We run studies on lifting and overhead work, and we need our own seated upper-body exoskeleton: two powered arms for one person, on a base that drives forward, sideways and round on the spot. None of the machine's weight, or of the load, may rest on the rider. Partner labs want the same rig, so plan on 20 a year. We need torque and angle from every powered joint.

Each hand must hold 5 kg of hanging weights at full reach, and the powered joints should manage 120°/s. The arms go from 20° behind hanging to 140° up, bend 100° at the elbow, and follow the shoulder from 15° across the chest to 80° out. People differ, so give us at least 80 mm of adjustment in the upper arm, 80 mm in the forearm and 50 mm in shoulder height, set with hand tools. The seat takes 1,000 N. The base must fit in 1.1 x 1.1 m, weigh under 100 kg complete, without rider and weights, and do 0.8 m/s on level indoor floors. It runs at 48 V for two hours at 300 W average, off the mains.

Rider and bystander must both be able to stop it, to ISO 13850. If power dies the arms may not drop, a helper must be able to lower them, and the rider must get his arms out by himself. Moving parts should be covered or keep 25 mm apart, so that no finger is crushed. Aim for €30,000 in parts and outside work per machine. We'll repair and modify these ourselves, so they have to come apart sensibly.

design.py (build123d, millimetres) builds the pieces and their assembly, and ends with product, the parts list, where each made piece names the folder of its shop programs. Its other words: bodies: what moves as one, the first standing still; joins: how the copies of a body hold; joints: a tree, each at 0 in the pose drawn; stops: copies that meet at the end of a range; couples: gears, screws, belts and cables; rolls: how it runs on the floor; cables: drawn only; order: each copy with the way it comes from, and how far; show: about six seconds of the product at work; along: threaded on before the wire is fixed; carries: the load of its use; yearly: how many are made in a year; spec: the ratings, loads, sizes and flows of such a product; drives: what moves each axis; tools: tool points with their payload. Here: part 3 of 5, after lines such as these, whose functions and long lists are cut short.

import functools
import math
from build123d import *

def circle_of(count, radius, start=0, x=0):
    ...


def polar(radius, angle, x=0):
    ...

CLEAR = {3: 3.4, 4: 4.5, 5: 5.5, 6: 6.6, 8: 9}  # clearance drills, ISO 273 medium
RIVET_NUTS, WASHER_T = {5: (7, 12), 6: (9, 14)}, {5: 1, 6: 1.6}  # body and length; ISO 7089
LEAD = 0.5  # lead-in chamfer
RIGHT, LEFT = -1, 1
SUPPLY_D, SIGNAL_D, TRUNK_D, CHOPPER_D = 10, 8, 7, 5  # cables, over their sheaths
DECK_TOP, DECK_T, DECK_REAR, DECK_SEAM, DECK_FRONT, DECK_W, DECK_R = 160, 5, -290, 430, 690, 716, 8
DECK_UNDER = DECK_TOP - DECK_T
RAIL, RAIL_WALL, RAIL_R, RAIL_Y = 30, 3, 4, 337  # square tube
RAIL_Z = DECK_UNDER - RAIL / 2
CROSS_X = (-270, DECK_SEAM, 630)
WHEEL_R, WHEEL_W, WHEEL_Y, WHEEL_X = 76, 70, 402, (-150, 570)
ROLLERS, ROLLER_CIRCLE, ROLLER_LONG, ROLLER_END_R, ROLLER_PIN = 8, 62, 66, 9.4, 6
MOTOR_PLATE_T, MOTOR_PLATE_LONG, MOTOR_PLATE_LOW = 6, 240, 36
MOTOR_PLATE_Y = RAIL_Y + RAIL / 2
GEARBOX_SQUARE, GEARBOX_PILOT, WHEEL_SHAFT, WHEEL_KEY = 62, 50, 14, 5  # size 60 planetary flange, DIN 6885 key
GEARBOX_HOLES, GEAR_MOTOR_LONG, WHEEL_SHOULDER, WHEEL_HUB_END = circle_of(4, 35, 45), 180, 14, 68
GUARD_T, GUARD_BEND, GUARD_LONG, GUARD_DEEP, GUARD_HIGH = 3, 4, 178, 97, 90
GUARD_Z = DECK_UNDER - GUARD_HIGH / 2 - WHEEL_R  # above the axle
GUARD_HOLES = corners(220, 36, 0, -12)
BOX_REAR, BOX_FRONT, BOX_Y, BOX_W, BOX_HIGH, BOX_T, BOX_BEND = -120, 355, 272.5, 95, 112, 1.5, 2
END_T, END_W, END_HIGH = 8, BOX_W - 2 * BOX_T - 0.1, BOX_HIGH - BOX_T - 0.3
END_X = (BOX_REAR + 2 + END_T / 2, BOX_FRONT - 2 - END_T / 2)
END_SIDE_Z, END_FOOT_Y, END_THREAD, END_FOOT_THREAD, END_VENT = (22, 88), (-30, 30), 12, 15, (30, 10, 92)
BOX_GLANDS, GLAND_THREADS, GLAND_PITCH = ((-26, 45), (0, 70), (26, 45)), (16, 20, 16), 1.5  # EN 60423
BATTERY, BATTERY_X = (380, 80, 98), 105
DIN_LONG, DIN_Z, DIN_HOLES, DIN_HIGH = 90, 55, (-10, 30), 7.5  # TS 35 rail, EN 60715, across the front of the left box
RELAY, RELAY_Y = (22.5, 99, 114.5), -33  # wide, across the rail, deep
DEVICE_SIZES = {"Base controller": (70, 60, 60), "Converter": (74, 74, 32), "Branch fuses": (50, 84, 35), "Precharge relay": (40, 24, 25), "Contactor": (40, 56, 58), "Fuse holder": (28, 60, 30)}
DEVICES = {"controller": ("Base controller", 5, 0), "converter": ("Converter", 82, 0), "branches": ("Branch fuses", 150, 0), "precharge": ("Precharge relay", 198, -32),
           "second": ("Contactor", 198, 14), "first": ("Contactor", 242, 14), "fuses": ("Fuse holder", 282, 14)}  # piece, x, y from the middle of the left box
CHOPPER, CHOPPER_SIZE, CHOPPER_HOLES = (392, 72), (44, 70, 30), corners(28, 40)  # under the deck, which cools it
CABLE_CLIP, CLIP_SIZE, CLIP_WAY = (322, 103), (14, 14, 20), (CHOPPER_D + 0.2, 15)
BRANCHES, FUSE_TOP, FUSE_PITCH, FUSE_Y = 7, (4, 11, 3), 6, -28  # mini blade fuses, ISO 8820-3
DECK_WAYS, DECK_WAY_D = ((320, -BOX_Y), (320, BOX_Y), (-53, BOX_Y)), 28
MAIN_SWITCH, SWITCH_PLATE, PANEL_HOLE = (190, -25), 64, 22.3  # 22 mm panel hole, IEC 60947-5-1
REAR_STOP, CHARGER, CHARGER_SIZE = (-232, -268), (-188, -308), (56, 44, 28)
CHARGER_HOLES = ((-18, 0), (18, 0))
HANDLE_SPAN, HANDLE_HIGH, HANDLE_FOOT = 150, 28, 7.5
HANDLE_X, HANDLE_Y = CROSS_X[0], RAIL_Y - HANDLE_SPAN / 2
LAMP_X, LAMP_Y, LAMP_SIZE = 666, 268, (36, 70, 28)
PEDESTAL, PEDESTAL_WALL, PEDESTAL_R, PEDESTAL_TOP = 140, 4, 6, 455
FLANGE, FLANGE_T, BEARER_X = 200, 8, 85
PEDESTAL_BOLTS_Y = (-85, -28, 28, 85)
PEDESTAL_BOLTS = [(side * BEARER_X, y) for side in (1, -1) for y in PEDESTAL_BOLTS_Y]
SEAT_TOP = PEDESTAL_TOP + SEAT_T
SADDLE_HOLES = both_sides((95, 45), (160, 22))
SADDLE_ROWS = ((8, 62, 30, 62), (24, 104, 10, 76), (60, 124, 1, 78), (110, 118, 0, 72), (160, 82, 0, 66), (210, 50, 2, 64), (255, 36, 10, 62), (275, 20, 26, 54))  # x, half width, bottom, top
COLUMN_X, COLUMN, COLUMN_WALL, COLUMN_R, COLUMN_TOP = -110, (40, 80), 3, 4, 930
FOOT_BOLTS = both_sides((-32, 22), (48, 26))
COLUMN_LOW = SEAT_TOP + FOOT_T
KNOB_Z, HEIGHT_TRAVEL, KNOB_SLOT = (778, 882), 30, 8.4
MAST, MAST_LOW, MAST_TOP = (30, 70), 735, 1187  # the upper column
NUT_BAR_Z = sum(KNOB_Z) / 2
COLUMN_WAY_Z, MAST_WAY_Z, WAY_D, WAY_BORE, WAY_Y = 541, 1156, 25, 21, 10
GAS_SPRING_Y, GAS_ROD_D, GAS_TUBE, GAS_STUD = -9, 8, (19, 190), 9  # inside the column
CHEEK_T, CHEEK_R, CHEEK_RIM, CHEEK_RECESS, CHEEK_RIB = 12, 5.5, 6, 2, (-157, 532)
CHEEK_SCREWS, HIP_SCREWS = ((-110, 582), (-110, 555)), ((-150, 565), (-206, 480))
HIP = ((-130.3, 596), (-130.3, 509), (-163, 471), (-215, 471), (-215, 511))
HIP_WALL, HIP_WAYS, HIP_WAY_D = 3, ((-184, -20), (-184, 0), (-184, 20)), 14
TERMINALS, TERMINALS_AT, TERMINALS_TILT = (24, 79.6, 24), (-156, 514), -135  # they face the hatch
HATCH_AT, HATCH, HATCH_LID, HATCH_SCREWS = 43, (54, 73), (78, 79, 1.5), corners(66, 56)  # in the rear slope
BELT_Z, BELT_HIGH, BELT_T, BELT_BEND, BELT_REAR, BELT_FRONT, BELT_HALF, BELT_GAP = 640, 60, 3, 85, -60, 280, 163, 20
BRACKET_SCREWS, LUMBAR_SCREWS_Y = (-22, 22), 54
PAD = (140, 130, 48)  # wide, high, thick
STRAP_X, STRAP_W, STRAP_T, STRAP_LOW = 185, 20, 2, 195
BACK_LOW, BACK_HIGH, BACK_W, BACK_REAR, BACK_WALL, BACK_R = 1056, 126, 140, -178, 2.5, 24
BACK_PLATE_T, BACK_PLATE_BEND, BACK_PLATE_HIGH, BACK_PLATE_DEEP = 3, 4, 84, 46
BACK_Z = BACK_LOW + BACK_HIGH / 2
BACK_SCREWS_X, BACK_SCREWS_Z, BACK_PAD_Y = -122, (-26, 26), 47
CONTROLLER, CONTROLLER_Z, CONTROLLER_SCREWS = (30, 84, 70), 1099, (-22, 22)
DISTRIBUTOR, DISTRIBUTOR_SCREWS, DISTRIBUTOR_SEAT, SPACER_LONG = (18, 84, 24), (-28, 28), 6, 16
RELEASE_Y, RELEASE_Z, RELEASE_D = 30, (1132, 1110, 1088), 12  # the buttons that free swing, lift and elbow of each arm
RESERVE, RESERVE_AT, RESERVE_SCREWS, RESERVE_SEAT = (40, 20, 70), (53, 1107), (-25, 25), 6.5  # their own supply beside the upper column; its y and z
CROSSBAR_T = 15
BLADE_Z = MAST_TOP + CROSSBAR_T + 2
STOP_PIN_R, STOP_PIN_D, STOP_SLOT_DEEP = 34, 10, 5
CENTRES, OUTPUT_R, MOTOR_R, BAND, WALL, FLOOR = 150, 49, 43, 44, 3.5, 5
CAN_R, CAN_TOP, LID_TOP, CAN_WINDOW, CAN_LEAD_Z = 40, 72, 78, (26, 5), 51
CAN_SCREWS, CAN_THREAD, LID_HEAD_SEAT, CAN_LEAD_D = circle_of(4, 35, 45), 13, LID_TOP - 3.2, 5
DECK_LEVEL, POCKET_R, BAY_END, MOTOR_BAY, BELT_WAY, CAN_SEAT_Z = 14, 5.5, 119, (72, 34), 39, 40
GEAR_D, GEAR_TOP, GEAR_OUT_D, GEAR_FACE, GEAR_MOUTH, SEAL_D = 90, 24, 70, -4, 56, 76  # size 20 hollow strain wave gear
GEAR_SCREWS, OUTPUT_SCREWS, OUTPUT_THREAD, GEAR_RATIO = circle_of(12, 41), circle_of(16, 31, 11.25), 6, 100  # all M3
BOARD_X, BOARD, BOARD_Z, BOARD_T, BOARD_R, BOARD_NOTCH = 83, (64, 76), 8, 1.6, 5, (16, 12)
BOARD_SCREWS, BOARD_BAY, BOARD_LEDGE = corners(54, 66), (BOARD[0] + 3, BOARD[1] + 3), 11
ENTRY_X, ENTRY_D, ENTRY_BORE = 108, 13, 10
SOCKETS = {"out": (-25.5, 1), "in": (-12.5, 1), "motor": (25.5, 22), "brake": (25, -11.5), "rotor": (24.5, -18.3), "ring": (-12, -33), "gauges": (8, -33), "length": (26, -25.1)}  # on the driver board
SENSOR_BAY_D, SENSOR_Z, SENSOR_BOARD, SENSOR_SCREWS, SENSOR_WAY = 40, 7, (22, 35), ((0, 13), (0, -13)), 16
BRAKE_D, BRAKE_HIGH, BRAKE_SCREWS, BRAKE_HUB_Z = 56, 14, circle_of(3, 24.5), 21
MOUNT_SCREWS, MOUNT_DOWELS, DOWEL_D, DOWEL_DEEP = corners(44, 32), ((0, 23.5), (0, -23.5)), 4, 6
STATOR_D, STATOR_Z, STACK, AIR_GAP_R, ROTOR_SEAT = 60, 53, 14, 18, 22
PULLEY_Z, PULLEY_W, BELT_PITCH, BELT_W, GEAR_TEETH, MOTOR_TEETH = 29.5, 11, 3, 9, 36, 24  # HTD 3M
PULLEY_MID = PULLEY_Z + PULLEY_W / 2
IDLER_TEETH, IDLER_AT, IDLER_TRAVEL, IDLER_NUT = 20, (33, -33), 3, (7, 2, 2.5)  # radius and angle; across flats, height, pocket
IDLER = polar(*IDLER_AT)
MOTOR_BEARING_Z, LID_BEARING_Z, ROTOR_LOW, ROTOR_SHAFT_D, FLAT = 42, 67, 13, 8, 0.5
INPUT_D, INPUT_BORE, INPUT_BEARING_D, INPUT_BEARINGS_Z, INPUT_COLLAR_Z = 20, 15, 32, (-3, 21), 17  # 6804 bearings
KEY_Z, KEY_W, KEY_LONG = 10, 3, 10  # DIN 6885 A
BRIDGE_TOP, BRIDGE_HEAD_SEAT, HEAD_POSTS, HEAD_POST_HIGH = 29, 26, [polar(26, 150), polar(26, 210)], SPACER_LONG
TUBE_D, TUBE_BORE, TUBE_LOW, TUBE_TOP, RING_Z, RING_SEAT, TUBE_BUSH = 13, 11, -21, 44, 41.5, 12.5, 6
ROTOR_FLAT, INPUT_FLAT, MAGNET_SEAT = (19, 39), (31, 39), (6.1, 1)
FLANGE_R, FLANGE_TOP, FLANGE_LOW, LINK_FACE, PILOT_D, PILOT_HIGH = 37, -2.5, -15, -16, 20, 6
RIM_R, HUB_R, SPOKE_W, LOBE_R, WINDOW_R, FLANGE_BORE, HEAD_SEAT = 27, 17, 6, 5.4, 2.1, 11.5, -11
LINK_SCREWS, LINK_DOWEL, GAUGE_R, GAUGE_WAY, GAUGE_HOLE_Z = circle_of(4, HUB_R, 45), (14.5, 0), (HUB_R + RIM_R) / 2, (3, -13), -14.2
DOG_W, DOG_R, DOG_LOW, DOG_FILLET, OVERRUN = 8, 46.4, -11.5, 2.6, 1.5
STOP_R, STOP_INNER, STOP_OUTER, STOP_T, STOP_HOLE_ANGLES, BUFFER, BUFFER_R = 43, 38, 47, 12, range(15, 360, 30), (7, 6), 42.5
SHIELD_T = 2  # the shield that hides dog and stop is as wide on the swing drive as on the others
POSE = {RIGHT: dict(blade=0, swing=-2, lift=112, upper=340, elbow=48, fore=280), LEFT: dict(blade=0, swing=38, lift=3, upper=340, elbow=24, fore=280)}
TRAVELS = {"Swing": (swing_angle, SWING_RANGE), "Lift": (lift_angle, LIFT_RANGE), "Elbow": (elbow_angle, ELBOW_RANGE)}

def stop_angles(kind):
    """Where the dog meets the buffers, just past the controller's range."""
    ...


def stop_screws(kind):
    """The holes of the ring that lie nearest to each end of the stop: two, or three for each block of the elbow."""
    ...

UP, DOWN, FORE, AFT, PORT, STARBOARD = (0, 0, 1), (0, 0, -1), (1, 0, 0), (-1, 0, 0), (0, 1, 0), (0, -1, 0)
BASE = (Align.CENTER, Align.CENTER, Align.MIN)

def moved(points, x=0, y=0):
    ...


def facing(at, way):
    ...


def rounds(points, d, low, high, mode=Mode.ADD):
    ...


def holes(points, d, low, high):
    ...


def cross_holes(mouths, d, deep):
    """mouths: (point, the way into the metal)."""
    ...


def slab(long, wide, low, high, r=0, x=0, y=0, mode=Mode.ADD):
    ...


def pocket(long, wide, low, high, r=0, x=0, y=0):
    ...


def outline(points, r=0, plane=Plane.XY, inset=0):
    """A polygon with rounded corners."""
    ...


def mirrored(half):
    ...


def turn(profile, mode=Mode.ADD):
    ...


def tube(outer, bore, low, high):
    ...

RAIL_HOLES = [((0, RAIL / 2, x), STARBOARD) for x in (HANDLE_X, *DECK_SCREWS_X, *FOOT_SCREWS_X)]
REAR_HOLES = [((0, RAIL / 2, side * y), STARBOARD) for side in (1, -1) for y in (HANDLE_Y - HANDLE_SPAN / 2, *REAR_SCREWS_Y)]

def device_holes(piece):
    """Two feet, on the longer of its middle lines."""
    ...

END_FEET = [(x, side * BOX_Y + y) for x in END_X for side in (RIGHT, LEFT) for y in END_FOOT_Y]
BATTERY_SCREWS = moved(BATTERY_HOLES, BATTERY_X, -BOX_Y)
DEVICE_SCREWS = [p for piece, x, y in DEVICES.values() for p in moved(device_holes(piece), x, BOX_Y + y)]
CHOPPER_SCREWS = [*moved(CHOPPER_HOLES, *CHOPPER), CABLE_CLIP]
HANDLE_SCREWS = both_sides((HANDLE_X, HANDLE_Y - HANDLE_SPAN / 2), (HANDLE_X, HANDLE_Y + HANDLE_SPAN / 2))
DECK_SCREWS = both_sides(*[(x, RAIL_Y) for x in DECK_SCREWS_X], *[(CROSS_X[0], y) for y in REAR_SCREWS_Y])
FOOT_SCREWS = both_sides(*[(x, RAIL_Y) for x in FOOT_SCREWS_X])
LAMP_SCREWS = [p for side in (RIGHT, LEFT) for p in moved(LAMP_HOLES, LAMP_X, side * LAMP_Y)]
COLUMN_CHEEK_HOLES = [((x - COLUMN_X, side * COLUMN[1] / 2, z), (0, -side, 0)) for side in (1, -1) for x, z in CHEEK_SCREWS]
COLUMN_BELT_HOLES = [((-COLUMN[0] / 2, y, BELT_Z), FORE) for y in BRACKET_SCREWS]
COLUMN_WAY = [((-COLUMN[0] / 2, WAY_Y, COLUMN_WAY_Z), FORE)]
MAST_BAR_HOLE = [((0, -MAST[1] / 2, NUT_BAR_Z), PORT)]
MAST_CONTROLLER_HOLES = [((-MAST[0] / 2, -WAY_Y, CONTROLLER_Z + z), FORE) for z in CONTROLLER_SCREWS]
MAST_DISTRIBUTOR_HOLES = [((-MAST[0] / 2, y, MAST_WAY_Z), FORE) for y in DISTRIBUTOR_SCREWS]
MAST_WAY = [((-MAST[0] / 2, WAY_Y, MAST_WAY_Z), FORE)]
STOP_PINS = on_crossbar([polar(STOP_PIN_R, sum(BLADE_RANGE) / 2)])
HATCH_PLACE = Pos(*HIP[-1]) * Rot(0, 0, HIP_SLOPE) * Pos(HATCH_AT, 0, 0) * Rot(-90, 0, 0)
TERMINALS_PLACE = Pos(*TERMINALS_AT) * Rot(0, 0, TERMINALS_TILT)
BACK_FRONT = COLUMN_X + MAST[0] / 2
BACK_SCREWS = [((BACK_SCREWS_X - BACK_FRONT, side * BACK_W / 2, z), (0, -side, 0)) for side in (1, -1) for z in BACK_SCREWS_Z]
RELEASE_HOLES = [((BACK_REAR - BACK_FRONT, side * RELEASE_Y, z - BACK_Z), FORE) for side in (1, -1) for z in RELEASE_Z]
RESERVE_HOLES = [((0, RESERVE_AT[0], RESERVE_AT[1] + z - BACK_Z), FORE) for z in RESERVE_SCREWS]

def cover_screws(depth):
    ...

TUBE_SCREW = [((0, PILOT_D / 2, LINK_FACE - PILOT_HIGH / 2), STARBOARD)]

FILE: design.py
def make_rotor():
    with BuildPart() as part:
        tube(2 * AIR_GAP_R, ROTOR_SEAT, STATOR_Z - 0.5, STATOR_Z + STACK - 0.5)
    return part.part


def pulley_radius(teeth):
    return teeth * BELT_PITCH / math.tau - 0.38


def toothed_disc(teeth, low, high):
    r = pulley_radius(teeth)
    with BuildSketch(Plane.XY.offset(low)) as plan:
        Circle(r)
        with PolarLocations(r - 0.3, teeth, 180 / teeth):
            Circle(0.9, mode=Mode.SUBTRACT)
    extrude(plan.sketch, high - low)


def make_pulley(teeth, bore, flange_z):
    r = pulley_radius(teeth)
    with BuildPart() as part:
        toothed_disc(teeth, PULLEY_Z, PULLEY_Z + PULLEY_W)
        rounds([(0, 0)], 2 * r + 5, flange_z, flange_z + 0.75)
        holes([(0, 0)], bore, PULLEY_Z, PULLEY_Z + PULLEY_W)
        cross_holes([((0, 0, PULLEY_MID), FORE)], 3, r)
    return part.part


def idler_race(play):
    return (5 + play, PULLEY_Z), (5 + play, PULLEY_MID - 2 - play), (6 + play, PULLEY_MID - 2 - play), (6 + play, PULLEY_MID + 2 + play), (5 + play, PULLEY_MID + 2 + play), (5 + play, PULLEY_Z + PULLEY_W)


def make_idler_sleeve():
    with BuildPart() as part:
        turn(((2.1, BRIDGE_TOP), (5, BRIDGE_TOP), *idler_race(0)[1:], (2.1, PULLEY_Z + PULLEY_W)))
    return part.part


def make_idler_wheel():
    with BuildPart() as part:
        toothed_disc(IDLER_TEETH, PULLEY_Z, PULLEY_Z + PULLEY_W - 0.5)
        turn(((0, PULLEY_Z), *idler_race(0.02), (0, PULLEY_Z + PULLEY_W)), Mode.SUBTRACT)
    return part.part


def belt_outline(proud):
    """Round gear pulley, idler and motor pulley."""
    wheels = [(Vector(*at), pulley_radius(teeth) + proud) for at, teeth in (((0, 0), GEAR_TEETH), (IDLER, IDLER_TEETH), ((CENTRES, 0), MOTOR_TEETH))]
    runs = []
    for (a, ra), (b, rb) in zip(wheels, [*wheels[1:], wheels[0]]):
        out = (b - a).normalized().rotate(Axis.Z, -math.degrees(math.acos((ra - rb) / (b - a).length)))
        runs.append((a + out * ra, b + out * rb))
    with BuildSketch(Plane.XY.offset(PULLEY_MID - BELT_W / 2)) as plan:
        with BuildLine():
            for (start, end), (after, _) in zip(runs, [*runs[1:], runs[0]]):
                Line(start, end)
                TangentArc(end, after, tangent=end - start)
        make_face()
    return plan.sketch


def make_toothed_belt():
    with BuildPart() as part:
        extrude(belt_outline(1.3), BELT_W)
        extrude(belt_outline(0), BELT_W, mode=Mode.SUBTRACT)
    return part.part


def make_brake():
    with BuildPart() as part:
        tube(BRAKE_D, 18.4, DECK_LEVEL, DECK_LEVEL + BRAKE_HIGH)
        holes(BRAKE_SCREWS, CLEAR[3], DECK_LEVEL, DECK_LEVEL + BRAKE_HIGH)
        holes(BRAKE_SCREWS, 6, DECK_LEVEL + 9, DECK_LEVEL + BRAKE_HIGH)
    return part.part


def make_brake_hub():
    with BuildPart() as part:
        tube(18, ROTOR_SHAFT_D, BRAKE_HUB_Z, BRAKE_HUB_Z + 7)
        cross_holes([((0, 0, BRAKE_HUB_Z + 3.5), FORE)], 3, 9)
    return part.part


def make_encoder_head():
    z = BRIDGE_TOP + HEAD_POST_HIGH
    with BuildPart() as part:
        extrude(outline(mirrored(((-8, 8), (-18, 18), (-29, 18))), 2, Plane.XY.offset(z)), 2)
        slab(5, 10, z + 2, z + 5, 0, -15)
        holes(HEAD_POSTS, 3.2, z, z + 2)
    return part.part


def make_block(long, wide, high, r=0):
    with BuildPart() as part:
        slab(long, wide, 0, high, r)
    return part.part


# ---- Bought units of the base ----
def make_gear_motor():
    """z = 0 on its flange, the shaft toward +z."""
    with BuildPart() as part:
        slab(GEARBOX_SQUARE, GEARBOX_SQUARE, -14, 0, 5)
        rounds([(0, 0)], GEARBOX_SQUARE - 2, -75, -14)
        slab(GEARBOX_SQUARE - 2, GEARBOX_SQUARE - 2, -GEAR_MOTOR_LONG, -75, 7)
        rounds([(0, 0)], GEARBOX_PILOT, 0, 5)
        holes([(0, 0)], 17.1, -30, 5)
        holes([(0, 0)], 24.1, -20.05, -9.95)
        holes(GEARBOX_HOLES, 5, -12, 0)
    return part.part


def make_gear_motor_shaft():
    with BuildPart() as part:
        turn(((0, -29.5), (8.5, -29.5), (8.5, -20), (12, -20), (12, -10), (8.5, -10), (8.5, WHEEL_SHOULDER), (WHEEL_SHAFT / 2, WHEEL_SHOULDER), (WHEEL_SHAFT / 2, WHEEL_HUB_END - 1, LEAD), (0, WHEEL_HUB_END - 1)))
        slab(WHEEL_KEY, WHEEL_KEY, WHEEL_SHOULDER + 4, WHEEL_SHOULDER + 36, 0, WHEEL_SHAFT / 2 - 0.5)
        holes([(0, 0)], 5, WHEEL_HUB_END - 16, WHEEL_HUB_END)
    return part.part


WHEEL_MID = WHEEL_Y - MOTOR_PLATE_Y


def roller_places(hand):
    return [Rot(0, 0, 360 * k / ROLLERS) * Pos(ROLLER_CIRCLE, 0, WHEEL_MID) * Rot(hand * 45, 0, 0) for k in range(ROLLERS)]


def make_mecanum_hub(hand):
    reach = (WHEEL_W - 3) / 2
    with BuildPart() as part:
        rounds([(0, 0)], 44, WHEEL_SHOULDER, WHEEL_MID + reach)
        for end in (1, -1):
            with BuildSketch(Plane.XY.offset(WHEEL_MID + end * reach - 1.5)):
                Circle(ROLLER_CIRCLE - 2)
                with PolarLocations(ROLLER_CIRCLE, ROLLERS, -end * hand * math.degrees(math.atan2(reach, ROLLER_CIRCLE))):
                    SlotOverall(26, 15)
                with PolarLocations(40, ROLLERS):
                    Circle(7, mode=Mode.SUBTRACT)
            extrude(amount=3)
        with Locations(*roller_places(hand)):
            Cylinder(ROLLER_PIN / 2, 2 * reach * math.sqrt(2) - 2)
        holes([(0, 0)], 28, WHEEL_HUB_END, WHEEL_MID + WHEEL_W)
        holes([(0, 0)], WHEEL_SHAFT, WHEEL_SHOULDER, WHEEL_HUB_END)
        pocket(WHEEL_KEY + 0.6, WHEEL_KEY, WHEEL_SHOULDER, WHEEL_HUB_END, 0, WHEEL_SHAFT / 2 - 0.5)
    return part.part


def make_roller():
    half = ROLLER_LONG / 2
    with BuildPart() as part:
        with BuildSketch(Plane.XZ):
            with BuildLine():
                ThreePointArc((ROLLER_END_R, -half), (WHEEL_R - ROLLER_CIRCLE, 0), (ROLLER_END_R, half))
                Polyline((ROLLER_END_R, half), (ROLLER_PIN / 2, half), (ROLLER_PIN / 2, -half), (ROLLER_END_R, -half))
            make_face()
        revolve(axis=Axis.Z)
    return part.part


def make_tapped_block(size, tapped, r=3):
    with BuildPart() as part:
        slab(*size[:2], 0, size[2], r)
        fillet(part.edges().group_by(Axis.Z)[-1], r - 1)
        holes(tapped, 5, 0, 10)
    return part.part


def make_din_rail():
    half = ((17.5, DIN_HIGH), (12.5, DIN_HIGH), (12.5, 1), (-12.5, 1), (-12.5, DIN_HIGH), (-17.5, DIN_HIGH), (-17.5, DIN_HIGH - 1), (-13.5, DIN_HIGH - 1), (-13.5, 0), (13.5, 0), (13.5, DIN_HIGH - 1), (17.5, DIN_HIGH - 1))
    with BuildPart() as part:
        extrude(outline(half, plane=Plane.YZ), DIN_LONG / 2, both=True)
        holes([(x, 0) for x in DIN_HOLES], CLEAR[5], 0, 1)
    return part.part


def make_device(piece):
    return make_tapped_block(DEVICE_SIZES[piece], device_holes(piece))


def make_branch_fuses():
    block = make_device("Branch fuses")
    with BuildPart() as part:
        add(block)
        with Locations((0, FUSE_Y, DEVICE_SIZES["Branch fuses"][2])), GridLocations(FUSE_PITCH, 0, BRANCHES, 1):
            Box(*FUSE_TOP, align=BASE)
    return part.part


def make_safety_relay():
    """z = 0 on the back of its rail."""
    wide, across, deep = RELAY
    with BuildPart() as part:
        slab(wide, across, 4, deep - 30)
        slab(wide, across - 30, deep - 30, deep + 4)
        pocket(wide, 35, DIN_HIGH - 1, DIN_HIGH)
        pocket(wide, 32, 4, DIN_HIGH)
    return part.part


def make_cable_clip():
    with BuildPart() as part:
        add(make_tapped_block(CLIP_SIZE, [(0, 0)]))
        cross_holes([((0, -CLIP_SIZE[1] / 2, CLIP_WAY[1]), PORT)], CLIP_WAY[0], CLIP_SIZE[1])
    return part.part


def make_release_button():
    """z = 0 on the panel's face; the rim guards the button."""
    with BuildPart() as part:
        turn(((0, -18), (5, -18), (5, -10), (RELEASE_D / 2, -10), (RELEASE_D / 2, 0), (9, 0), (9, 4, 0.5), (5, 4), (5, 2), (0, 2)))
    return part.part


def make_contact_block(size):
    """z = 0 on the panel's face."""
    with BuildPart() as part:
        slab(*size[:2], -DECK_T - size[2], -DECK_T, 3)
        holes([(0, 0)], 22, -DECK_T - 12, -DECK_T)
    return part.part


def make_main_switch_plate():
    with BuildPart() as part:
        slab(SWITCH_PLATE, SWITCH_PLATE, 0, 9, 4)
        rounds([(0, 0)], 22, -DECK_T - 10, 0)
        holes([(0, 0)], 8, -DECK_T - 10, 9)
    return part.part


def make_main_switch_knob():
    with BuildPart() as part:
        turn(((0, -DECK_T - 10), (4, -DECK_T - 10), (4, 9), (25, 9), (24, 20, 2), (0, 20)))
        slab(44, 12, 20, 34, 4)
    return part.part


def make_stop_button():
    with BuildPart() as part:
        turn(((0, -DECK_T - 10), (11, -DECK_T - 10), (11, 0), (15, 0), (15, 12), (9, 12), (9, 20), (20, 22), (20, 31, 2), (10, 35), (0, 35)))
    return part.part


def make_terminal_block():
    """Drawn in the plane of the cheeks."""
    with BuildPart() as part:
        slab(TERMINALS[0], TERMINALS[2], -TERMINALS[1] / 2, TERMINALS[1] / 2, 0, 0, -TERMINALS[2] / 2)
        slab(TERMINALS[0] + 6, 2, -TERMINALS[1] / 2, TERMINALS[1] / 2, 0, 0, -1)
    return part.part


def make_tube_plug():
    with BuildPart() as part:
        slab(RAIL, RAIL, 0, 3, RAIL_R)
        slab(RAIL - 2 * RAIL_WALL, RAIL - 2 * RAIL_WALL, -10, 0, 1)
    return part.part


def make_grip_button():
    with BuildPart() as part:
        turn(((0, -24), (7, -24), (7, -9), (8, -9), (8, 0), (10, 0), (10, 2), (6, 2), (6, 4), (11, 5), (11, 10, 2), (0, 10)))
    return part.part


def make_lamp_lens():
    with BuildPart() as part:
        for z in (8, 17):
            slab(2, LAMP_SIZE[1] - 16, z, z + 4, 0, LAMP_SIZE[0] / 2 + 1)
        slab(1, LAMP_SIZE[1] - 12, 5, 24, 0, LAMP_SIZE[0] / 2 + 0.5)
    return part.part


def make_handle():
    half = HANDLE_SPAN / 2
    with BuildPart() as part:
        with BuildLine(Plane.YZ) as path:
            FilletPolyline((13 - half, 1), (13 - half, HANDLE_HIGH), (half - 13, HANDLE_HIGH), (half - 13, 1), radius=14)
        with BuildSketch(Plane.XY.offset(1)):
            with Locations((0, 13 - half)):
                Circle(5.5)
        sweep(path=path.line)
        for end in (1, -1):
            slab(16, 28, 0, HANDLE_FOOT, 6, 0, end * (half - 7))
        holes([(0, -half), (0, half)], CLEAR[6], 0, HANDLE_FOOT)
    return part.part


def make_saddle():
    with BuildPart() as part:
        for x, half, low, top in SADDLE_ROWS:
            with BuildSketch(Plane.YZ.offset(x)):
                with Locations((0, (low + top) / 2 + 4)):
                    RectangleRounded(2 * half, top - low, 0.42 * min(top - low, 2 * half))
        loft()
        extrude(outline(mirrored(((70, 60), (110, 60), (175, 34))), 8), 14)
        holes(SADDLE_HOLES, 8, 0, 14)
    return part.part


def make_pad(screws_y):
    """x = 0 on its back."""
    with BuildPart() as part:
        with BuildSketch(Plane.YZ):
            RectangleRounded(PAD[0], PAD[1], 28)
        extrude(amount=PAD[2])
        fillet(part.edges().group_by(Axis.X)[-1], 20)
        cross_holes([((0, side * screws_y, 0), FORE) for side in (1, -1)], 6, 14)
    return part.part

def make_controller():
    """x = 0 on its back."""
    with BuildPart() as part:
        slab(*CONTROLLER[:2], -CONTROLLER[2] / 2, CONTROLLER[2] / 2, 3, -CONTROLLER[0] / 2)
        cross_holes([((0, -WAY_Y, z), AFT) for z in CONTROLLER_SCREWS], CLEAR[3], CONTROLLER[0])
        cross_holes([((-6, -WAY_Y, z), AFT) for z in CONTROLLER_SCREWS], 9, CONTROLLER[0])
    return part.part


def make_back_unit(size, screws, seat):
    """x = 0 on its back; screws: their y and z."""
    with BuildPart() as part:
        slab(*size[:2], -size[2] / 2, size[2] / 2, 1, -size[0] / 2)
        cross_holes([((0, y, z), AFT) for y, z in screws], CLEAR[3], size[0])
        cross_holes([((-seat, y, z), AFT) for y, z in screws], 7, size[0])
    return part.part


# ---- The load ----
BELLS = {"Purple": (52, 98), "Green": (42, 66)}  # radius of the ball, height of the neck above its centre
NECK_R, LOOP_W, LOOP_T, BELL_SEAM = 14, 16, 2, (1.6, 0.6)
LOOPS = {"Short loop": 82, "Middle loop": 84, "Long loop": 160}  # from the peg's axis to the neck
EYE, HOOK_W, BOWL_Z, BOWL_R, HOOK_BAR = (13, 25), 8, -40, 9, 7  # the snap hook hangs from a peg on the y axis
GATE_AT, GATE_W = (7, -18), 4
GATE_SWING = math.degrees(math.asin((GATE_AT[0] + BOWL_R - GATE_W / 2) / (GATE_AT[1] - BOWL_Z)))
THIMBLE, THIMBLE_BAR = (20, 24), (3, 4)  # the ring that the loop is sewn round: its opening and its section
THIMBLE_TOP = BOWL_Z - math.sqrt(BOWL_R ** 2 - (THIMBLE_BAR[0] / 2) ** 2)


def make_kettlebell(colour):
    """A pear-shaped bag that hangs from z = 0."""
    r, neck = BELLS[colour]
    lean = math.degrees(math.asin(r / math.hypot(neck, NECK_R)) - math.atan2(NECK_R, neck))
    shoulder = (polar(r, lean)[0], polar(r, lean)[1] - neck)
    with BuildPart() as part:
        with BuildSketch(Plane.XZ) as half:
            with BuildLine():
                Polyline((0, -neck - r), (0, 0), (NECK_R, 0), shoulder)
                ThreePointArc(shoulder, (r, -neck), (0, -neck - r))
            make_face()
        revolve(axis=Axis.Z)
        with BuildSketch(Plane.YZ):  # the seam between its two halves
            add(half.sketch_local)
            mirror(about=Plane.YZ)
            offset(amount=BELL_SEAM[1], kind=Kind.INTERSECTION)
            Rectangle(2 * r, r, align=(Align.CENTER, Align.MIN), mode=Mode.SUBTRACT)
        extrude(amount=BELL_SEAM[0] / 2, both=True)
    return part.part


def make_snap_hook():
    outer = BOWL_R + HOOK_BAR
    with BuildPart() as part:
        with BuildSketch(Plane.XZ):
            with Locations((0, BOWL_Z)):
                Circle(outer)
                Circle(BOWL_R, mode=Mode.SUBTRACT)
                Rectangle(2 * outer, outer, align=(Align.CENTER, Align.MIN), mode=Mode.SUBTRACT)
                with Locations((BOWL_R + HOOK_BAR / 2, 0)):
                    Circle(HOOK_BAR / 2)
            add(outline(((-outer, BOWL_Z), (-BOWL_R, BOWL_Z), (-BOWL_R, GATE_AT[1] + 1.5), (EYE[1] / 2, GATE_AT[1] + 1.5), (EYE[1] / 2, 0), (-EYE[1] / 2, 0), (-outer, GATE_AT[1]))))
            Circle(EYE[1] / 2)
            Circle(EYE[0] / 2, mode=Mode.SUBTRACT)
            with Locations(GATE_AT):
                Circle(3.02, mode=Mode.SUBTRACT)
        extrude(amount=HOOK_W / 2, both=True)
    return part.part


def make_hook_gate():
    with BuildPart() as part:
        with BuildSketch(Plane.XZ):
            with Locations(GATE_AT):
                Circle(3)
            with Locations((GATE_AT[0], (GATE_AT[1] + BOWL_Z) / 2)):
                SlotCenterToCenter(GATE_AT[1] - BOWL_Z, GATE_W, 90)
        extrude(amount=HOOK_W / 2, both=True)
    return part.part


def make_thimble():
    thick, bar = THIMBLE_BAR
    with BuildPart() as part:
        with BuildSketch(Plane.YZ):
            with Locations((0, THIMBLE_TOP - THIMBLE[1] / 2)):
                RectangleRounded(THIMBLE[0] + 2 * bar, THIMBLE[1] + 2 * bar, bar + 2)
                RectangleRounded(*THIMBLE, 2, mode=Mode.SUBTRACT)
        extrude(amount=thick / 2, both=True)
    return part.part


def make_loop(name):
    """Doubled webbing sewn round the thimble's lower bar."""
    thick, bar = THIMBLE_BAR
    z = THIMBLE_TOP - THIMBLE[1] - bar / 2
    with BuildPart() as part:
        with BuildSketch(Plane.XZ):
            with Locations((0, z)):
                RectangleRounded(thick + 2 * LOOP_T, bar + 2 * LOOP_T, LOOP_T)
                Rectangle(2 * LOOP_T, LOOPS[name] + z, align=(Align.CENTER, Align.MAX))
                Rectangle(thick, bar, mode=Mode.SUBTRACT)
        extrude(amount=LOOP_W / 2, both=True)
    return part.part


# ---- Fitting it together ----
COPIES, BODIES = {}, {"base": []}
JOINS, JOINTS, STOPS, COUPLES, DRIVES, TOOLS, CABLES, WHEELS = [], [], [], [], [], [], [], []
HERE = Location()
SIDES = {RIGHT: "right", LEFT: "left"}
LENGTH_CLAMPS = {5: "Cap screw M5x16, length clamp", 6: "Cap screw M6x18, length clamp"}
PATCHED = {3: "Cap screw M3x25, nylon patch", 5: "Cap screw M5x12, nylon patch"}  # for plastic cases, which liquid thread lock would crack
UNLOCKED = (*LENGTH_CLAMPS.values(), *PATCHED.values(), "Cap screw M6x70", "Cap screw M8x55")  # undone in use, patched, or in lock nuts


def point(frame, *at):
    return [round(v, 3) for v in (frame * Pos(*at)).position]


def heading(frame, way):
    return [round(v, 5) for v in (frame * Pos(*way)).position - frame.position]


def turned_over(thick):
    return Pos(0, 0, thick) * Rot(180, 0, 0)


class Bench:
    """Records the copies of one body, placed in one frame, and the steps that fit them."""

    def __init__(self, body, frame=HERE, steps=None):
        self.body, self.frame, self.steps = body, frame, [] if steps is None else steps

    def on(self, body=None, frame=None):
        return Bench(body or self.body, self.frame if frame is None else frame, self.steps)

    def aside(self, body=None, frame=None):
        return Bench(body or self.body, self.frame if frame is None else frame)

    def copy(self, piece, place=HERE, body=None):
        piece += ", thread lock" if " screw M" in piece and piece not in UNLOCKED else ""
        COPIES.setdefault(piece, []).append(self.frame * place)
        name = f"{piece}-{len(COPIES[piece])}"
        BODIES.setdefault(body or self.body, []).append(name)
        return name

    def step(self, names, way, travel, **more):
        straight = self.steps and way and "path" not in more
        self.steps.append({"put": names, **({"from": heading(self.frame, way), "travel": travel} if straight else {}), **more})

    def put(self, piece, place=HERE, way=UP, travel=100, join=None, **more):
        return self.several(piece, [place], way, travel, join, **more)[0]

    def several(self, piece, places, way=UP, travel=100, join=None, **more):
        names = [self.copy(piece, place) for place in places]
        self.step(names, way, travel, **more)
        JOINS.extend([name, *join] for name in names if join)
        return names

    def screws(self, piece, points, z, way=UP, travel=None, **more):
        return self.several(piece, [facing((x, y, z), way) for x, y in points], way, travel or screw_size(piece)[2] + 2, **more)

    def into(self, piece, mouths, travel=None, **more):
        """One copy into each of mouths: (point, the way into the metal)."""
        outs = [(at, tuple(-v for v in way)) for at, way in mouths]
        return [self.put(piece, facing(at, out), out, travel or screw_size(piece)[2] + 2, **more) for at, out in outs]

    def clamps(self, d, points, z):
        self.several(f"Washer M{d}", [Pos(x, y, z) for x, y in points], UP, 25)
        return self.screws(LENGTH_CLAMPS[d], points, z + WASHER_T[d])

    def bearing(self, size, z, inner_body, outer_body, way, travel=60):
        rings = [self.copy(f"Bearing {size} inner ring", Pos(0, 0, z), inner_body), self.copy(f"Bearing {size} outer ring", Pos(0, 0, z), outer_body)]
        self.step(rings, way, travel)
        return rings

    def mount(self, name, group, way=UP, travel=100):
        self.steps.append({"group": name, "steps": group.steps})
        self.step(["@" + name], way, travel)


def screw_size(piece):
    d, long = piece.split()[2].strip("M,").split("x")
    return piece.split()[0], int(d), int(long)


def joint(name, kind, on, moves, frame, axis=UP, limits=None, drawn=0, **more):
    JOINTS.append({"name": name, "type": kind, "on": on, "moves": moves, "at": point(frame, 0, 0, 0), "axis": heading(frame, axis),
                   **({"range": [v - drawn for v in limits]} if limits else {}), **{word: value for word, value in more.items() if value}})


def stops(name, limits, drawn, *between):
    STOPS.extend({"joint": name, "at": v - drawn, "between": list(between)} for v in limits)


def lay(d, *runs, finish="black rubber"):
    """A cable through corner points, rounded at just over three diameters. runs: (bench, point, point, ...)."""
    marks = [(bench.body, Vector(point(bench.frame, *p))) for bench, *points in runs for p in points]
    ways = [(b[1] - a[1]).normalized() for a, b in zip(marks, marks[1:])]
    through, radius = [(*marks[0], ways[0])], 3.1 * d
    for (body, at), before, after in zip(marks[1:], ways, ways[1:]):
        half = math.radians(before.get_angle(after)) / 2
        if half < 0.01:
            through.append((body, at, after))
            continue
        run, crown = radius * math.tan(half), (after - before).normalized() * radius * (1 / math.cos(half) - 1)
        through += [(body, at - before * run, before), (body, at + crown, (before + after).normalized()), (body, at + after * run, after)]
    through.append((*marks[-1], ways[-1]))
    through = [b for a, b in zip([None, *through], through) if a is None or (b[1] - a[1]).dot(b[2]) > 0.5]
    CABLES.append({"d": d, "finish": finish, "through": [[body, [round(v, 2) for v in at], [round(v, 4) for v in way]] for body, at, way in through]})


def snake(start, end, legs, slack, y=0, z=0):
    """Corner points of a zigzag along x that is slack longer than the straight way; y and z say which way it weaves."""
    step = (end[0] - start[0]) / legs
    swing = math.sqrt((step + slack / legs) ** 2 - step ** 2) / 2
    return [start, *[(start[0] + (k + 0.5) * step, start[1] + (-1) ** k * swing * y, start[2] + (-1) ** k * swing * z) for k in range(legs)], end]


def bow(d, x, y, out, z):
    """Corner points of the slack in an upright cable: from the height z it bows from y to out and back."""
    radius = 3.15 * d
    lean = math.acos(1 - abs(out - y) / (2 * radius))
    run, half = radius * math.tan(lean / 2), 2 * radius * math.sin(lean)
    return [(x, y, z + run), (x, out, z + half - run), (x, out, z + half + run), (x, y, z + 2 * half - run)]


def socket(name, above):
    return BOARD_X + SOCKETS[name][0], SOCKETS[name][1], BOARD_Z + BOARD_T + above


SOCKET_HIGH, BESIDE_TRUNK = 10, (TRUNK_D + TUBE_BORE) / 4
TRUNK_IN = ((ENTRY_X, 0, 4), (ENTRY_X + 13, 0, 46), (socket("in", 0)[0] + 2.4, 0, 46), socket("in", SOCKET_HIGH))
TRUNK_OUT = (socket("out", SOCKET_HIGH), (*socket("out", 0)[:2], 59), (0, 0, 59))


def build_drive(side, kind, fixed, moving, frame, hand):
    """One drive, built aside and left open. hand: which way it turns. Gives its bench and that of its link."""
    name, (angle, limits), drawn = f"{SIDES[side]} {kind.lower()}", TRAVELS[kind], POSE[side][kind.lower()]
    drive, turned, motor = Bench(fixed, frame), frame * Rot(0, 0, hand * angle(drawn)), frame * Pos(CENTRES, 0, 0)
    fast, rotor_body = name + " input", name + " rotor"
    housing = drive.put("Drive housing")
    drive.put("Lip seal", HERE, DOWN, 10, (housing, "press"))
    drive.put("Cable bush", Pos(ENTRY_X, 0, 0), DOWN, 12, (housing, "press"))
    drive.several("Dowel 4x12", [Pos(x, y, -DOWEL_DEEP) for x, y in moved(MOUNT_DOWELS, CENTRES)], DOWN, 12, (housing, "press"))
    case, output = drive.copy("Gear case"), drive.copy("Gear output", Rot(0, 0, hand * angle(drawn)), moving)
    drive.step([case, output], UP, 60)

    shaft = drive.aside(fast)
    spindle = shaft.put("Input shaft")
    shaft.put("Tube bush", Pos(0, 0, PULLEY_Z + PULLEY_W - TUBE_BUSH), UP, 10, (spindle, "press"))
    upper = shaft.bearing("6804", INPUT_BEARINGS_Z[1], fast, fixed, UP)
    shaft.on(fixed).put("Gear bridge")
    shaft.on(fixed).put("Thin nut M4", Pos(*IDLER, GEAR_TOP + IDLER_NUT[2] - IDLER_NUT[1]) * Rot(0, 0, IDLER_AT[1] + 90), DOWN, 10)
    big = shaft.put("Gear pulley")
    shaft.into("Set screw M3x5", [((INPUT_D / 2 - FLAT + 5, 0, PULLEY_MID), AFT)], 16)
    shaft.put("Shaft key", HERE, FORE, 45)
    wave = shaft.put("Wave generator", HERE, DOWN)
    lower = shaft.bearing("6804", INPUT_BEARINGS_Z[0], fast, moving, DOWN)
    drive.mount(name + " input shaft", shaft)
    drive.screws("Cap screw M3x25", GEAR_SCREWS, BRIDGE_HEAD_SEAT)
    JOINS.extend([[upper[0], spindle, "press"], [lower[0], spindle, "press"]])

    drive.put("Thermal pad", Pos(BOARD_X, 29, FLOOR), UP, 50, (housing, "glue"))
    drive.put("Driver board", Pos(BOARD_X, 0, BOARD_Z), UP, 50)
    drive.screws("Cap screw M3x8", moved(BOARD_SCREWS, BOARD_X), BOARD_Z + BOARD_T)
    drive.put("Encoder board", Pos(CENTRES, 0, SENSOR_Z), UP, 50)
    drive.screws("Cap screw M3x8", moved(SENSOR_SCREWS, CENTRES), SENSOR_Z + BOARD_T)
    drive.put("Brake", Pos(CENTRES, 0, 0), UP, 50)
    drive.screws("Cap screw M3x16", moved(BRAKE_SCREWS, CENTRES), DECK_LEVEL + 9)

    can = drive.aside(fixed, motor)
    shell = can.put("Motor can")
    stator = can.put("Stator", HERE, UP, 40, (shell, "glue"))
    spin = can.aside(rotor_body)
    axle = spin.put("Rotor shaft")
    rotor = spin.put("Rotor", HERE, UP, 40, (axle, "glue"))
    spin.put("Encoder magnet", Pos(0, 0, ROTOR_LOW + MAGNET_SEAT[1] - 2.5), DOWN, 10, (axle, "glue"))
    JOINS.append([spin.bearing("6900", MOTOR_BEARING_Z, rotor_body, fixed, DOWN)[0], axle, "press"])
    JOINS.append([spin.bearing("688", LID_BEARING_Z, rotor_body, fixed, UP)[0], axle, "press"])
    can.mount(name + " rotor shaft", spin)
    can.put("Wave washer", Pos(0, 0, CAN_TOP), UP, 10)
    can.put("Motor lid", HERE, UP, 20)
    small = can.on(rotor_body).put("Motor pulley", HERE, DOWN, 40)
    can.on(rotor_body).put("Brake hub", HERE, DOWN, 40)
    can.on(rotor_body).into("Set screw M3x5", [((ROTOR_SHAFT_D / 2 - FLAT + 5, 0, z), AFT) for z in (PULLEY_MID, BRAKE_HUB_Z + 3.5)], 12)
    drive.mount(name + " motor", can, UP, 60)
    drive.screws("Cap screw M3x40", moved(CAN_SCREWS, CENTRES), LID_HEAD_SEAT)
    belt = drive.put("Toothed belt", HERE, None, in_place="wound")  # endless: it goes in hung on the motor pulley, and is laid slack over the gear pulley
    sleeve, idler = drive.copy("Idler sleeve", Pos(*IDLER)), drive.copy("Idler wheel", Pos(*IDLER), name + " idler")
    drive.step([sleeve, idler], UP, 20)
    drive.screws("Cap screw M4x16", [IDLER], PULLEY_Z + PULLEY_W)  # tightened when the idler has been pushed along its slot until the belt is taut

    disc = drive.aside(moving, turned)
    flange = disc.put("Torque flange")
    disc.several("Strain gauge", [Pos(x, y, FLANGE_LOW - 0.3) for x, y in circle_of(2, GAUGE_R)], DOWN, 10, (flange, "glue"))
    disc.put("Dowel 4x12", Pos(*LINK_DOWEL, LINK_FACE - DOWEL_DEEP), DOWN, 12, (flange, "press"))
    drive.mount(name + " flange", disc, DOWN, 20)
    out = drive.on(moving, turned)
    out.screws("Cap screw M3x12", OUTPUT_SCREWS, HEAD_SEAT, DOWN)
    core = out.aside()
    pipe = core.put("Cable tube")
    core.put("Encoder ring", Pos(0, 0, RING_Z), UP, 10, (pipe, "glue"))
    out.mount(name + " cable tube", core, UP, 75)
    out.into("Set screw M3x3", [((0, TUBE_D / 2 + 3, z), way) for (_, _, z), way in TUBE_SCREW], 8)
    drive.several("Spacer", [Pos(x, y, BRIDGE_TOP) for x, y in HEAD_POSTS], UP, 30)
    drive.put("Encoder head", HERE, UP, 20)
    drive.screws("Cap screw M3x25", HEAD_POSTS, BRIDGE_TOP + HEAD_POST_HIGH + 2)

    ring, (first, last) = frame * (Pos(0, 0, -STOP_T) if hand > 0 else Rot(180, 0, 0)), stop_angles(kind)
    blocks = {"straight stop": (Rot(0, 0, first) * turned_over(STOP_T), [(0, 1)]), "bent stop": (Rot(0, 0, last), [(0, 1)])} if kind == "Elbow" else {"stop": (HERE, [(first, -1), (last, 1)])}
    for word, (place, buffers) in blocks.items():
        sector = drive.aside(frame=ring * place)
        stop = sector.put(kind + " stop")
        sector.several("Stop buffer", [Rot(0, 0, a) * Pos(BUFFER_R, way * (DOG_W + BUFFER[1]) / 2, 0) for a, way in buffers], UP, 12, (stop, "glue"))
        drive.mount(f"{name} {word}", sector, DOWN, 25)
    drive.put("Stop shield", HERE, DOWN, 25)
    drive.screws("Countersunk screw M3x18", [(x, hand * y) for x, y in stop_screws(kind)], -STOP_T - SHIELD_T, DOWN)

    joint(name, "hinge", fixed, moving, frame, (0, 0, hand), limits, drawn)
    joint(fast, "hinge", fixed, fast, frame * Pos(0, 0, KEY_Z), (0, 0, hand))
    joint(rotor_body, "hinge", fixed, rotor_body, motor * Pos(0, 0, STATOR_Z), (0, 0, hand))
    joint(name + " idler", "hinge", fixed, name + " idler", frame * Pos(*IDLER, PULLEY_MID), (0, 0, hand))
    COUPLES.append({"follows": fast, "drive": name, "ratio": GEAR_RATIO + 1, "between": [wave, output], "unit": True})  # the flexspline stands, the circular spline turns
    COUPLES.append({"follows": rotor_body, "drive": fast, "between": [small, big], "belt": belt})
    COUPLES.append({"follows": name + " idler", "drive": fast, "between": [idler, big], "belt": belt})
    DRIVES.append({"joint": name, "by": [stator, rotor], "rated": 52, "peak": 100, "speed": 120, "brake": True})

    lay(3, (drive, (CENTRES - STATOR_D / 2 + 3, 0, CAN_LEAD_Z), (98, 0, CAN_LEAD_Z), (90, 22, CAN_LEAD_Z), (*socket("motor", 0)[:2], 46), socket("motor", SOCKET_HIGH)))
    lay(2, (drive, (CENTRES - 26.5, -9, 24), (*socket("brake", 0)[:2], 24), socket("brake", 7)), finish="red plastic")
    lay(2, (drive, (CENTRES - 9, -3, 10.5), (119, -3, 10.5), (116, -16, 24), (*socket("rotor", 0)[:2], 24), socket("rotor", 6)), finish="grey plastic")
    lay(2, (drive, (-15, -5, 48.5), (-15, -20, 52), (socket("ring", 0)[0], -28, 50), socket("ring", 6)), finish="grey plastic")
    lay(1, (out, (2 - GAUGE_R, 0, -15.5), (-HUB_R, 0, -15.5), (-12, 0, -15), (-BESIDE_TRUNK, 0, -15), (-BESIDE_TRUNK, 0, 48)), (drive, (8, -10, 54), (socket("gauges", 0)[0], -28, 52), socket("gauges", 6)), finish="grey plastic")
    return drive, drive.on(moving, turned * Pos(0, 0, LINK_FACE) * Rot(180, 0, 0))


def close_drive(drive, name):
    """The cover goes on when the trunks are plugged in."""
    hood = drive.aside()
    cover = hood.put("Drive cover")
    hood.into("Insert M3", cover_screws(WALL + 0.1), 6, join=(cover, "press"))  # all inserts are knurled and pressed in hot
    drive.mount(name + " cover", hood, UP, 60)
    drive.into("Countersunk screw M3x8", cover_screws(0))


def build_chassis(base):
    along, across = Plane(origin=(0, 0, RAIL_Z), x_dir=PORT, z_dir=FORE).location, Plane(origin=(0, 0, RAIL_Z), x_dir=AFT, z_dir=PORT).location
    rails = {RIGHT: base.put("Side rail", Pos(0, -RAIL_Y, 0) * along)}
    rear = base.put("Rear member", Pos(CROSS_X[0], 0, 0) * across, PORT, 20)
    members = [rear, *base.several("Cross member", [Pos(x, 0, 0) * across for x in CROSS_X[1:]], PORT, 20)]
    for x in (-BEARER_X, BEARER_X):
        members.append(base.put("Pedestal bearer", Pos(x, 0, 0) * across, PORT, 20))
        base.several("Crush sleeve", [Pos(x, y, DECK_UNDER - RAIL) for y in PEDESTAL_BOLTS_Y], UP, 35, (members[-1], "weld"))  # countersunk welds, dressed flush
    rails[LEFT] = base.put("Side rail", Pos(0, RAIL_Y, 0) * along, PORT, 20)
    JOINS.extend([member, rail, "weld"] for member in members for rail in rails.values())  # MIG
    axles = {(end, side): base.on(frame=Plane(origin=(x, side * MOTOR_PLATE_Y, WHEEL_R), x_dir=(-side, 0, 0), z_dir=(0, side, 0)).location) for end, x in zip(("rear", "front"), WHEEL_X) for side in SIDES}
    for (end, side), axle in axles.items():
        axle.put("Motor plate", HERE, UP, 20, (rails[side], "weld"))
    base.several("Rivet nut M6", [Pos(HANDLE_X, z, DECK_UNDER) for (_, _, z), _ in REAR_HOLES], UP, 18, (rear, "crimp"))
    for side, rail in rails.items():
        base.several("Rivet nut M6", [Pos(z, side * RAIL_Y, DECK_UNDER) for (_, _, z), _ in RAIL_HOLES], UP, 18, (rail, "crimp"))
        base.into("Tube plug", [((DECK_REAR, side * RAIL_Y, RAIL_Z), FORE), ((DECK_FRONT, side * RAIL_Y, RAIL_Z), AFT)], 15, join=(rail, "press"))
    for (end, side), axle in axles.items():
        name = f"{end} {SIDES[side]} wheel"
        motor, shaft = axle.copy("Gear motor"), axle.copy("Gear motor shaft", body=name)
        axle.step([motor, shaft], DOWN, 80)
        axle.screws("Button screw M5x16", GEARBOX_HOLES, MOTOR_PLATE_T)
        hand, wheel = side * (-1 if end == "front" else 1), axle.on(name)
        kind = SIDES[hand].capitalize() + "-hand"
        hub, rollers = wheel.copy(kind + " wheel hub"), [wheel.copy(kind + " roller", place) for place in roller_places(hand)]  # they spin on their pins
        wheel.step([hub, *rollers], UP, 80)
        wheel.put("Wheel washer", Pos(0, 0, WHEEL_HUB_END), UP, 30)
        wheel.screws("Cap screw M5x16", [(0, 0)], WHEEL_HUB_END + 2)
        axle.put("Wheel guard", Pos(0, GUARD_Z, MOTOR_PLATE_T))
        axle.screws("Button screw M5x10", moved(GUARD_HOLES, 0, GUARD_Z), MOTOR_PLATE_T + GUARD_T)
        joint(name, "hinge", "base", name, axle.frame, (0, 0, side))
        DRIVES.append({"joint": name, "by": [motor, shaft], "rated": 12, "peak": 30, "speed": 750, "brake": True})
        WHEELS.append([name, *rollers])


def build_deck(base):
    top = base.aside()
    top.put("Deck", Pos(0, 0, DECK_UNDER))
    top.several("Deck grommet", [Pos(x, y, DECK_UNDER) for x, y in DECK_WAYS], UP, 15)
    for x, piece in zip(END_X, ("Box rear", "Box front")):
        top.several(piece, [Plane(origin=(x - END_T / 2, side * BOX_Y, DECK_TOP), x_dir=PORT, z_dir=FORE).location for side in SIDES], UP, 20)
    top.screws("Cap screw M5x16", END_FEET, DECK_UNDER, DOWN)
    for (y, z), d in zip(BOX_GLANDS, GLAND_THREADS):
        top.into(f"Cable gland M{d}", [((END_X[0] - END_T / 2, side * BOX_Y + y, DECK_TOP + z), FORE) for side in SIDES], 12)
    top.put("Battery", Pos(BATTERY_X, -BOX_Y, DECK_TOP), UP, 120)
    top.put("Charging socket", Pos(*CHARGER, DECK_TOP), UP, 10)
    front = top.on(frame=Plane(origin=(END_X[1] - END_T / 2, BOX_Y, DECK_TOP + DIN_Z), x_dir=PORT, z_dir=AFT).location)
    rail = front.put("DIN rail", HERE, UP, 20)
    front.screws("Button screw M5x6", [(y, 0) for y in DIN_HOLES], 1)
    front.put("Safety relay", Pos(RELAY_Y, 0, 0), UP, 20, (rail, "snap"))
    for piece, x, y in DEVICES.values():
        top.put(piece, Pos(x, BOX_Y + y, DECK_TOP), UP, 120)
    top.screws("Cap screw M5x12", BATTERY_SCREWS, DECK_UNDER, DOWN)
    top.screws(PATCHED[5], DEVICE_SCREWS + moved(CHARGER_HOLES, *CHARGER), DECK_UNDER, DOWN)
    top.put("Brake chopper", Pos(*CHOPPER, DECK_UNDER) * Rot(180, 0, 0), DOWN, 20)
    top.put("Cable clip", Pos(*CABLE_CLIP, DECK_UNDER) * Rot(180, 0, 0), DOWN, 20)
    top.screws("Button screw M5x10", CHOPPER_SCREWS, DECK_TOP)
    top.put("Main switch block", Pos(*MAIN_SWITCH, DECK_TOP), DOWN, 20)
    top.step([top.copy(piece, Pos(*MAIN_SWITCH, DECK_TOP)) for piece in ("Main switch plate", "Main switch knob")], UP, 30)
    top.put("Stop button contacts", Pos(*REAR_STOP, DECK_TOP), DOWN, 20)
    top.put("Stop button", Pos(*REAR_STOP, DECK_TOP), UP, 30)
    middle = (BOX_FRONT + BOX_REAR) / 2
    boxes = [Pos(middle, side * BOX_Y, DECK_TOP) * Rot(0, 0, 90 + side * 90) for side in SIDES]
    top.several("Box side", [box * Pos(0, BOX_W / 2, 0) * Plane.XZ.location for box in boxes], UP, 120)
    top.several("Box hood", boxes, UP, 120)
    for flank in SIDES:
        places = [facing((x, side * BOX_Y + flank * BOX_W / 2, DECK_TOP + z), (0, flank, 0)) for side in SIDES for x in END_X for z in END_SIDE_Z]
        top.several("Button screw M4x10", places, (0, flank, 0), 12)
    base.mount("deck", top, UP, 80)
    base.screws("Button screw M6x16", DECK_SCREWS, DECK_TOP)
    base.several("Handle", [Pos(HANDLE_X, side * HANDLE_Y, DECK_TOP) for side in SIDES], UP, 20)
    base.screws("Cap screw M6x25", HANDLE_SCREWS, DECK_TOP + HANDLE_FOOT)
    step = base.aside()
    plate = step.put("Foot plate", Pos(0, 0, DECK_UNDER))
    step.several("Lamp bush", [Pos(LAMP_X, side * LAMP_Y, DECK_UNDER) for side in SIDES], DOWN, 10, (plate, "press"))
    for side in SIDES:
        step.step([step.copy(piece, Pos(LAMP_X, side * LAMP_Y, DECK_TOP)) for piece in ("Lamp", "Lamp lens")], UP, 20)
    step.screws("Cap screw M5x12", LAMP_SCREWS, DECK_UNDER, DOWN)
    base.mount("foot plate", step, UP, 40)
    base.screws("Button screw M6x16", FOOT_SCREWS, DECK_TOP)


def build_pedestal(base):
    stand = base.aside()
    flange = stand.put("Pedestal flange", Pos(0, 0, DECK_TOP))
    post = stand.put("Pedestal tube", HERE, UP, 20, (flange, "weld"))  # TIG
    stand.put("Seat plate", Pos(0, 0, PEDESTAL_TOP), UP, 20, (post, "weld"))
    base.mount("pedestal", stand, UP, 40)
    for side in SIDES:
        base.screws("Cap screw M8x55", [p for p in PEDESTAL_BOLTS if p[1] * side > 0], DECK_TOP + FLANGE_T, path=[(0, 0, 200), (0, side * 200, 0)])
    base.several("Lock nut M8", [facing((x, y, DECK_UNDER - RAIL), DOWN) for x, y in PEDESTAL_BOLTS], DOWN, 16)
    base.put("Saddle", Pos(0, 0, SEAT_TOP), UP, 20)
    base.screws("Cap screw M8x20", SADDLE_HOLES, PEDESTAL_TOP, DOWN)

    back = base.on(frame=Pos(COLUMN_X, 0, 0))
    spine = back.aside()
    foot = spine.put("Column foot", Pos(0, 0, SEAT_TOP))
    column = spine.put("Lower column", HERE, UP, 20, (foot, "weld"))
    spine.into("Rivet nut M5", COLUMN_CHEEK_HOLES + COLUMN_BELT_HOLES, 15, join=(column, "crimp"))
    spine.put("Column bush", facing(*COLUMN_WAY[0]), AFT, 10, (column, "press"))
    back.mount("lower column", spine, UP, 40)
    back.screws("Cap screw M8x20", FOOT_BOLTS, COLUMN_LOW)

    hip = base.aside(frame=Plane.XZ.location)
    half = COLUMN[1] / 2
    housing = hip.put("Hip housing")
    hip.into("Insert M3", [((x, y, side * half), (0, 0, -side)) for side in SIDES for x, y in HIP_SCREWS], 6, join=(housing, "press"))
    for (x, y), bush in zip(HIP_WAYS, ("Hip bush", "Hip bush", "Supply bush")):
        hip.put(bush, facing((x, HIP[2][1] + HIP_WALL, -y), STARBOARD), join=(housing, "press"), path=[(0, 0, 8), (0, 90, 0)])  # a pull on its cable seats its flange
    hip.put("Terminal block", TERMINALS_PLACE, UP, 90)
    hip.on(frame=hip.frame * HATCH_PLACE).several("Insert M3", [Pos(*at) for at in HATCH_SCREWS], UP, 6, (housing, "press"))
    for side in SIDES:
        hip.put(SIDES[-side].capitalize() + " hip cheek", Rot(0, 90 - side * 90, 0) * Pos(0, 0, half), (0, 0, side), 20)
        hip.screws("Button screw M3x16", HIP_SCREWS, side * (half + CHEEK_T - CHEEK_RECESS), (0, 0, side))
    base.mount("hip housing", hip, AFT, 100)
    for side in SIDES:
        base.on(frame=hip.frame).screws("Button screw M5x20", CHEEK_SCREWS, side * (half + CHEEK_T - CHEEK_RECESS), (0, 0, side))
    hatch = base.on(frame=hip.frame * HATCH_PLACE)
    hatch.put("Hip lid", HERE, UP, 20)
    hatch.screws("Button screw M3x6", HATCH_SCREWS, HATCH_LID[2])

    back.put("Belt bracket", Pos(0, 0, BELT_Z), UP, 340)
    back.into("Washer M5", [((x - 6, y, z), way) for (x, y, z), way in COLUMN_BELT_HOLES], 40)
    back.into("Cap screw M5x16", [((x - 6 - WASHER_T[5], y, z), way) for (x, y, z), way in COLUMN_BELT_HOLES], 40)
    girth = base.aside()
    belt = girth.put("Waist belt", Pos(0, 0, BELT_Z))
    girth.put("Hanging strap", Pos(STRAP_X, -BELT_HALF, 0) * Plane.XZ.location, STARBOARD, 10, (belt, "sew"))
    girth.put("Belt tab", Pos(BELT_FRONT, 0, BELT_Z) * Plane.YZ.location, FORE, 20, (belt, "sew"))  # sewn at one end, hook and loop at the other
    base.mount("belt", girth, FORE, 20)
    base.put("Lumbar pad", Pos(BELT_REAR + BELT_T, 0, BELT_Z), FORE, 20)
    base.into("Cap screw M6x20", [((BELT_REAR - 8, side * LUMBAR_SCREWS_Y, BELT_Z), FORE) for side in SIDES], 100)
    back.put("Column liner", HERE, UP, 230, (column, "glue"))  # elastic adhesive, which yields to the knobs
    strut = back.on(frame=Pos(COLUMN_X, GAS_SPRING_Y, 0))
    strut.step([strut.copy("Gas spring rod"), strut.copy("Gas spring tube", body="shoulders")], UP, 480)
    return column

def build_shoulders(base, column):
    mast = base.aside("shoulders", Pos(COLUMN_X, 0, 0))
    post = mast.put("Upper column")
    frame = mast.on(frame=HERE)
    crossbar = frame.put("Crossbar", Pos(0, 0, MAST_TOP), UP, 20, (post, "weld"))
    back = mast.on(frame=Pos(BACK_FRONT, 0, BACK_Z))
    back.put("Back plate", HERE, FORE, 60, (post, "weld"))
    mast.put("Nut bar", Plane(origin=(0, COLUMN_WALL - MAST[1] / 2, NUT_BAR_Z), x_dir=UP, z_dir=PORT).location, DOWN, 180)
    mast.into("Countersunk screw M3x8", MAST_BAR_HOLE)
    back.put("Back pad", Pos(BACK_PLATE_T, 0, 0), FORE, 20)
    back.into("Button screw M6x12", [((0, side * BACK_PAD_Y, 0), FORE) for side in SIDES])
    mast.put("Column bush", facing(*MAST_WAY[0]), AFT, 10, (post, "press"))
    mast.put("Motion controller", Pos(-MAST[0] / 2, 0, CONTROLLER_Z), AFT, 30)
    mast.into("Cap screw M3x10", [((x - 6, y, z), way) for (x, y, z), way in MAST_CONTROLLER_HOLES], 40)
    mast.into("Spacer", MAST_DISTRIBUTOR_HOLES, 20)
    mast.put("Distribution block", Pos(-MAST[0] / 2 - SPACER_LONG, 0, MAST_WAY_Z), AFT, 30)
    mast.into("Cap screw M3x25", [((x - SPACER_LONG - DISTRIBUTOR_SEAT, y, z), way) for (x, y, z), way in MAST_DISTRIBUTOR_HOLES], 40)
    back.into("Spacer", RESERVE_HOLES, 50)
    back.put("Release supply", Pos(-SPACER_LONG, RESERVE_AT[0], RESERVE_AT[1] - BACK_Z), AFT, 60)
    back.into(PATCHED[3], [((x - SPACER_LONG - RESERVE_SEAT, y, z), way) for (x, y, z), way in RESERVE_HOLES], 60)
    lid = back.aside()
    lid.put("Back box")
    lid.into("Release button", RELEASE_HOLES, 25)
    lid.several("Release button nut", [facing((x + BACK_WALL, y, z), way) for (x, y, z), way in RELEASE_HOLES], FORE, 20)
    back.mount("back box", lid, AFT, 100)
    back.into("Button screw M3x6", BACK_SCREWS)
    pins = frame.several("Stop pin", [Pos(x, y, BLADE_Z + STOP_SLOT_DEEP - 1 - 20) for x, y in STOP_PINS], UP, 25, (crossbar, "press"))
    base.mount("upper column", mast, UP, 470)
    top = base.on("shoulders")
    top.screws("Cap screw M6x25", [(COLUMN_X, GAS_SPRING_Y)], MAST_TOP + CROSSBAR_T)
    top.into("Knob washer", [((COLUMN_X, -COLUMN[1] / 2, z), PORT) for z in KNOB_Z], 10)
    knobs = top.into("Height knob", [((COLUMN_X, -COLUMN[1] / 2 - 2, z), PORT) for z in KNOB_Z], 25)
    limits = (-HEIGHT_TRAVEL, HEIGHT_TRAVEL)
    joint("height", "slide", "base", "shoulders", Pos(COLUMN_X, 0, NUT_BAR_Z), UP, limits, holds_by=[knobs[0], column])
    stops("height", limits, 0, knobs[0], column)
    return dict(zip((LEFT, RIGHT), pins))


def raised(side):
    """A hanging arm is raised before its blade is swung or its length set: its load then clears the base."""
    return {SIDES[side] + " lift": 30} if POSE[side]["lift"] < 30 else {}
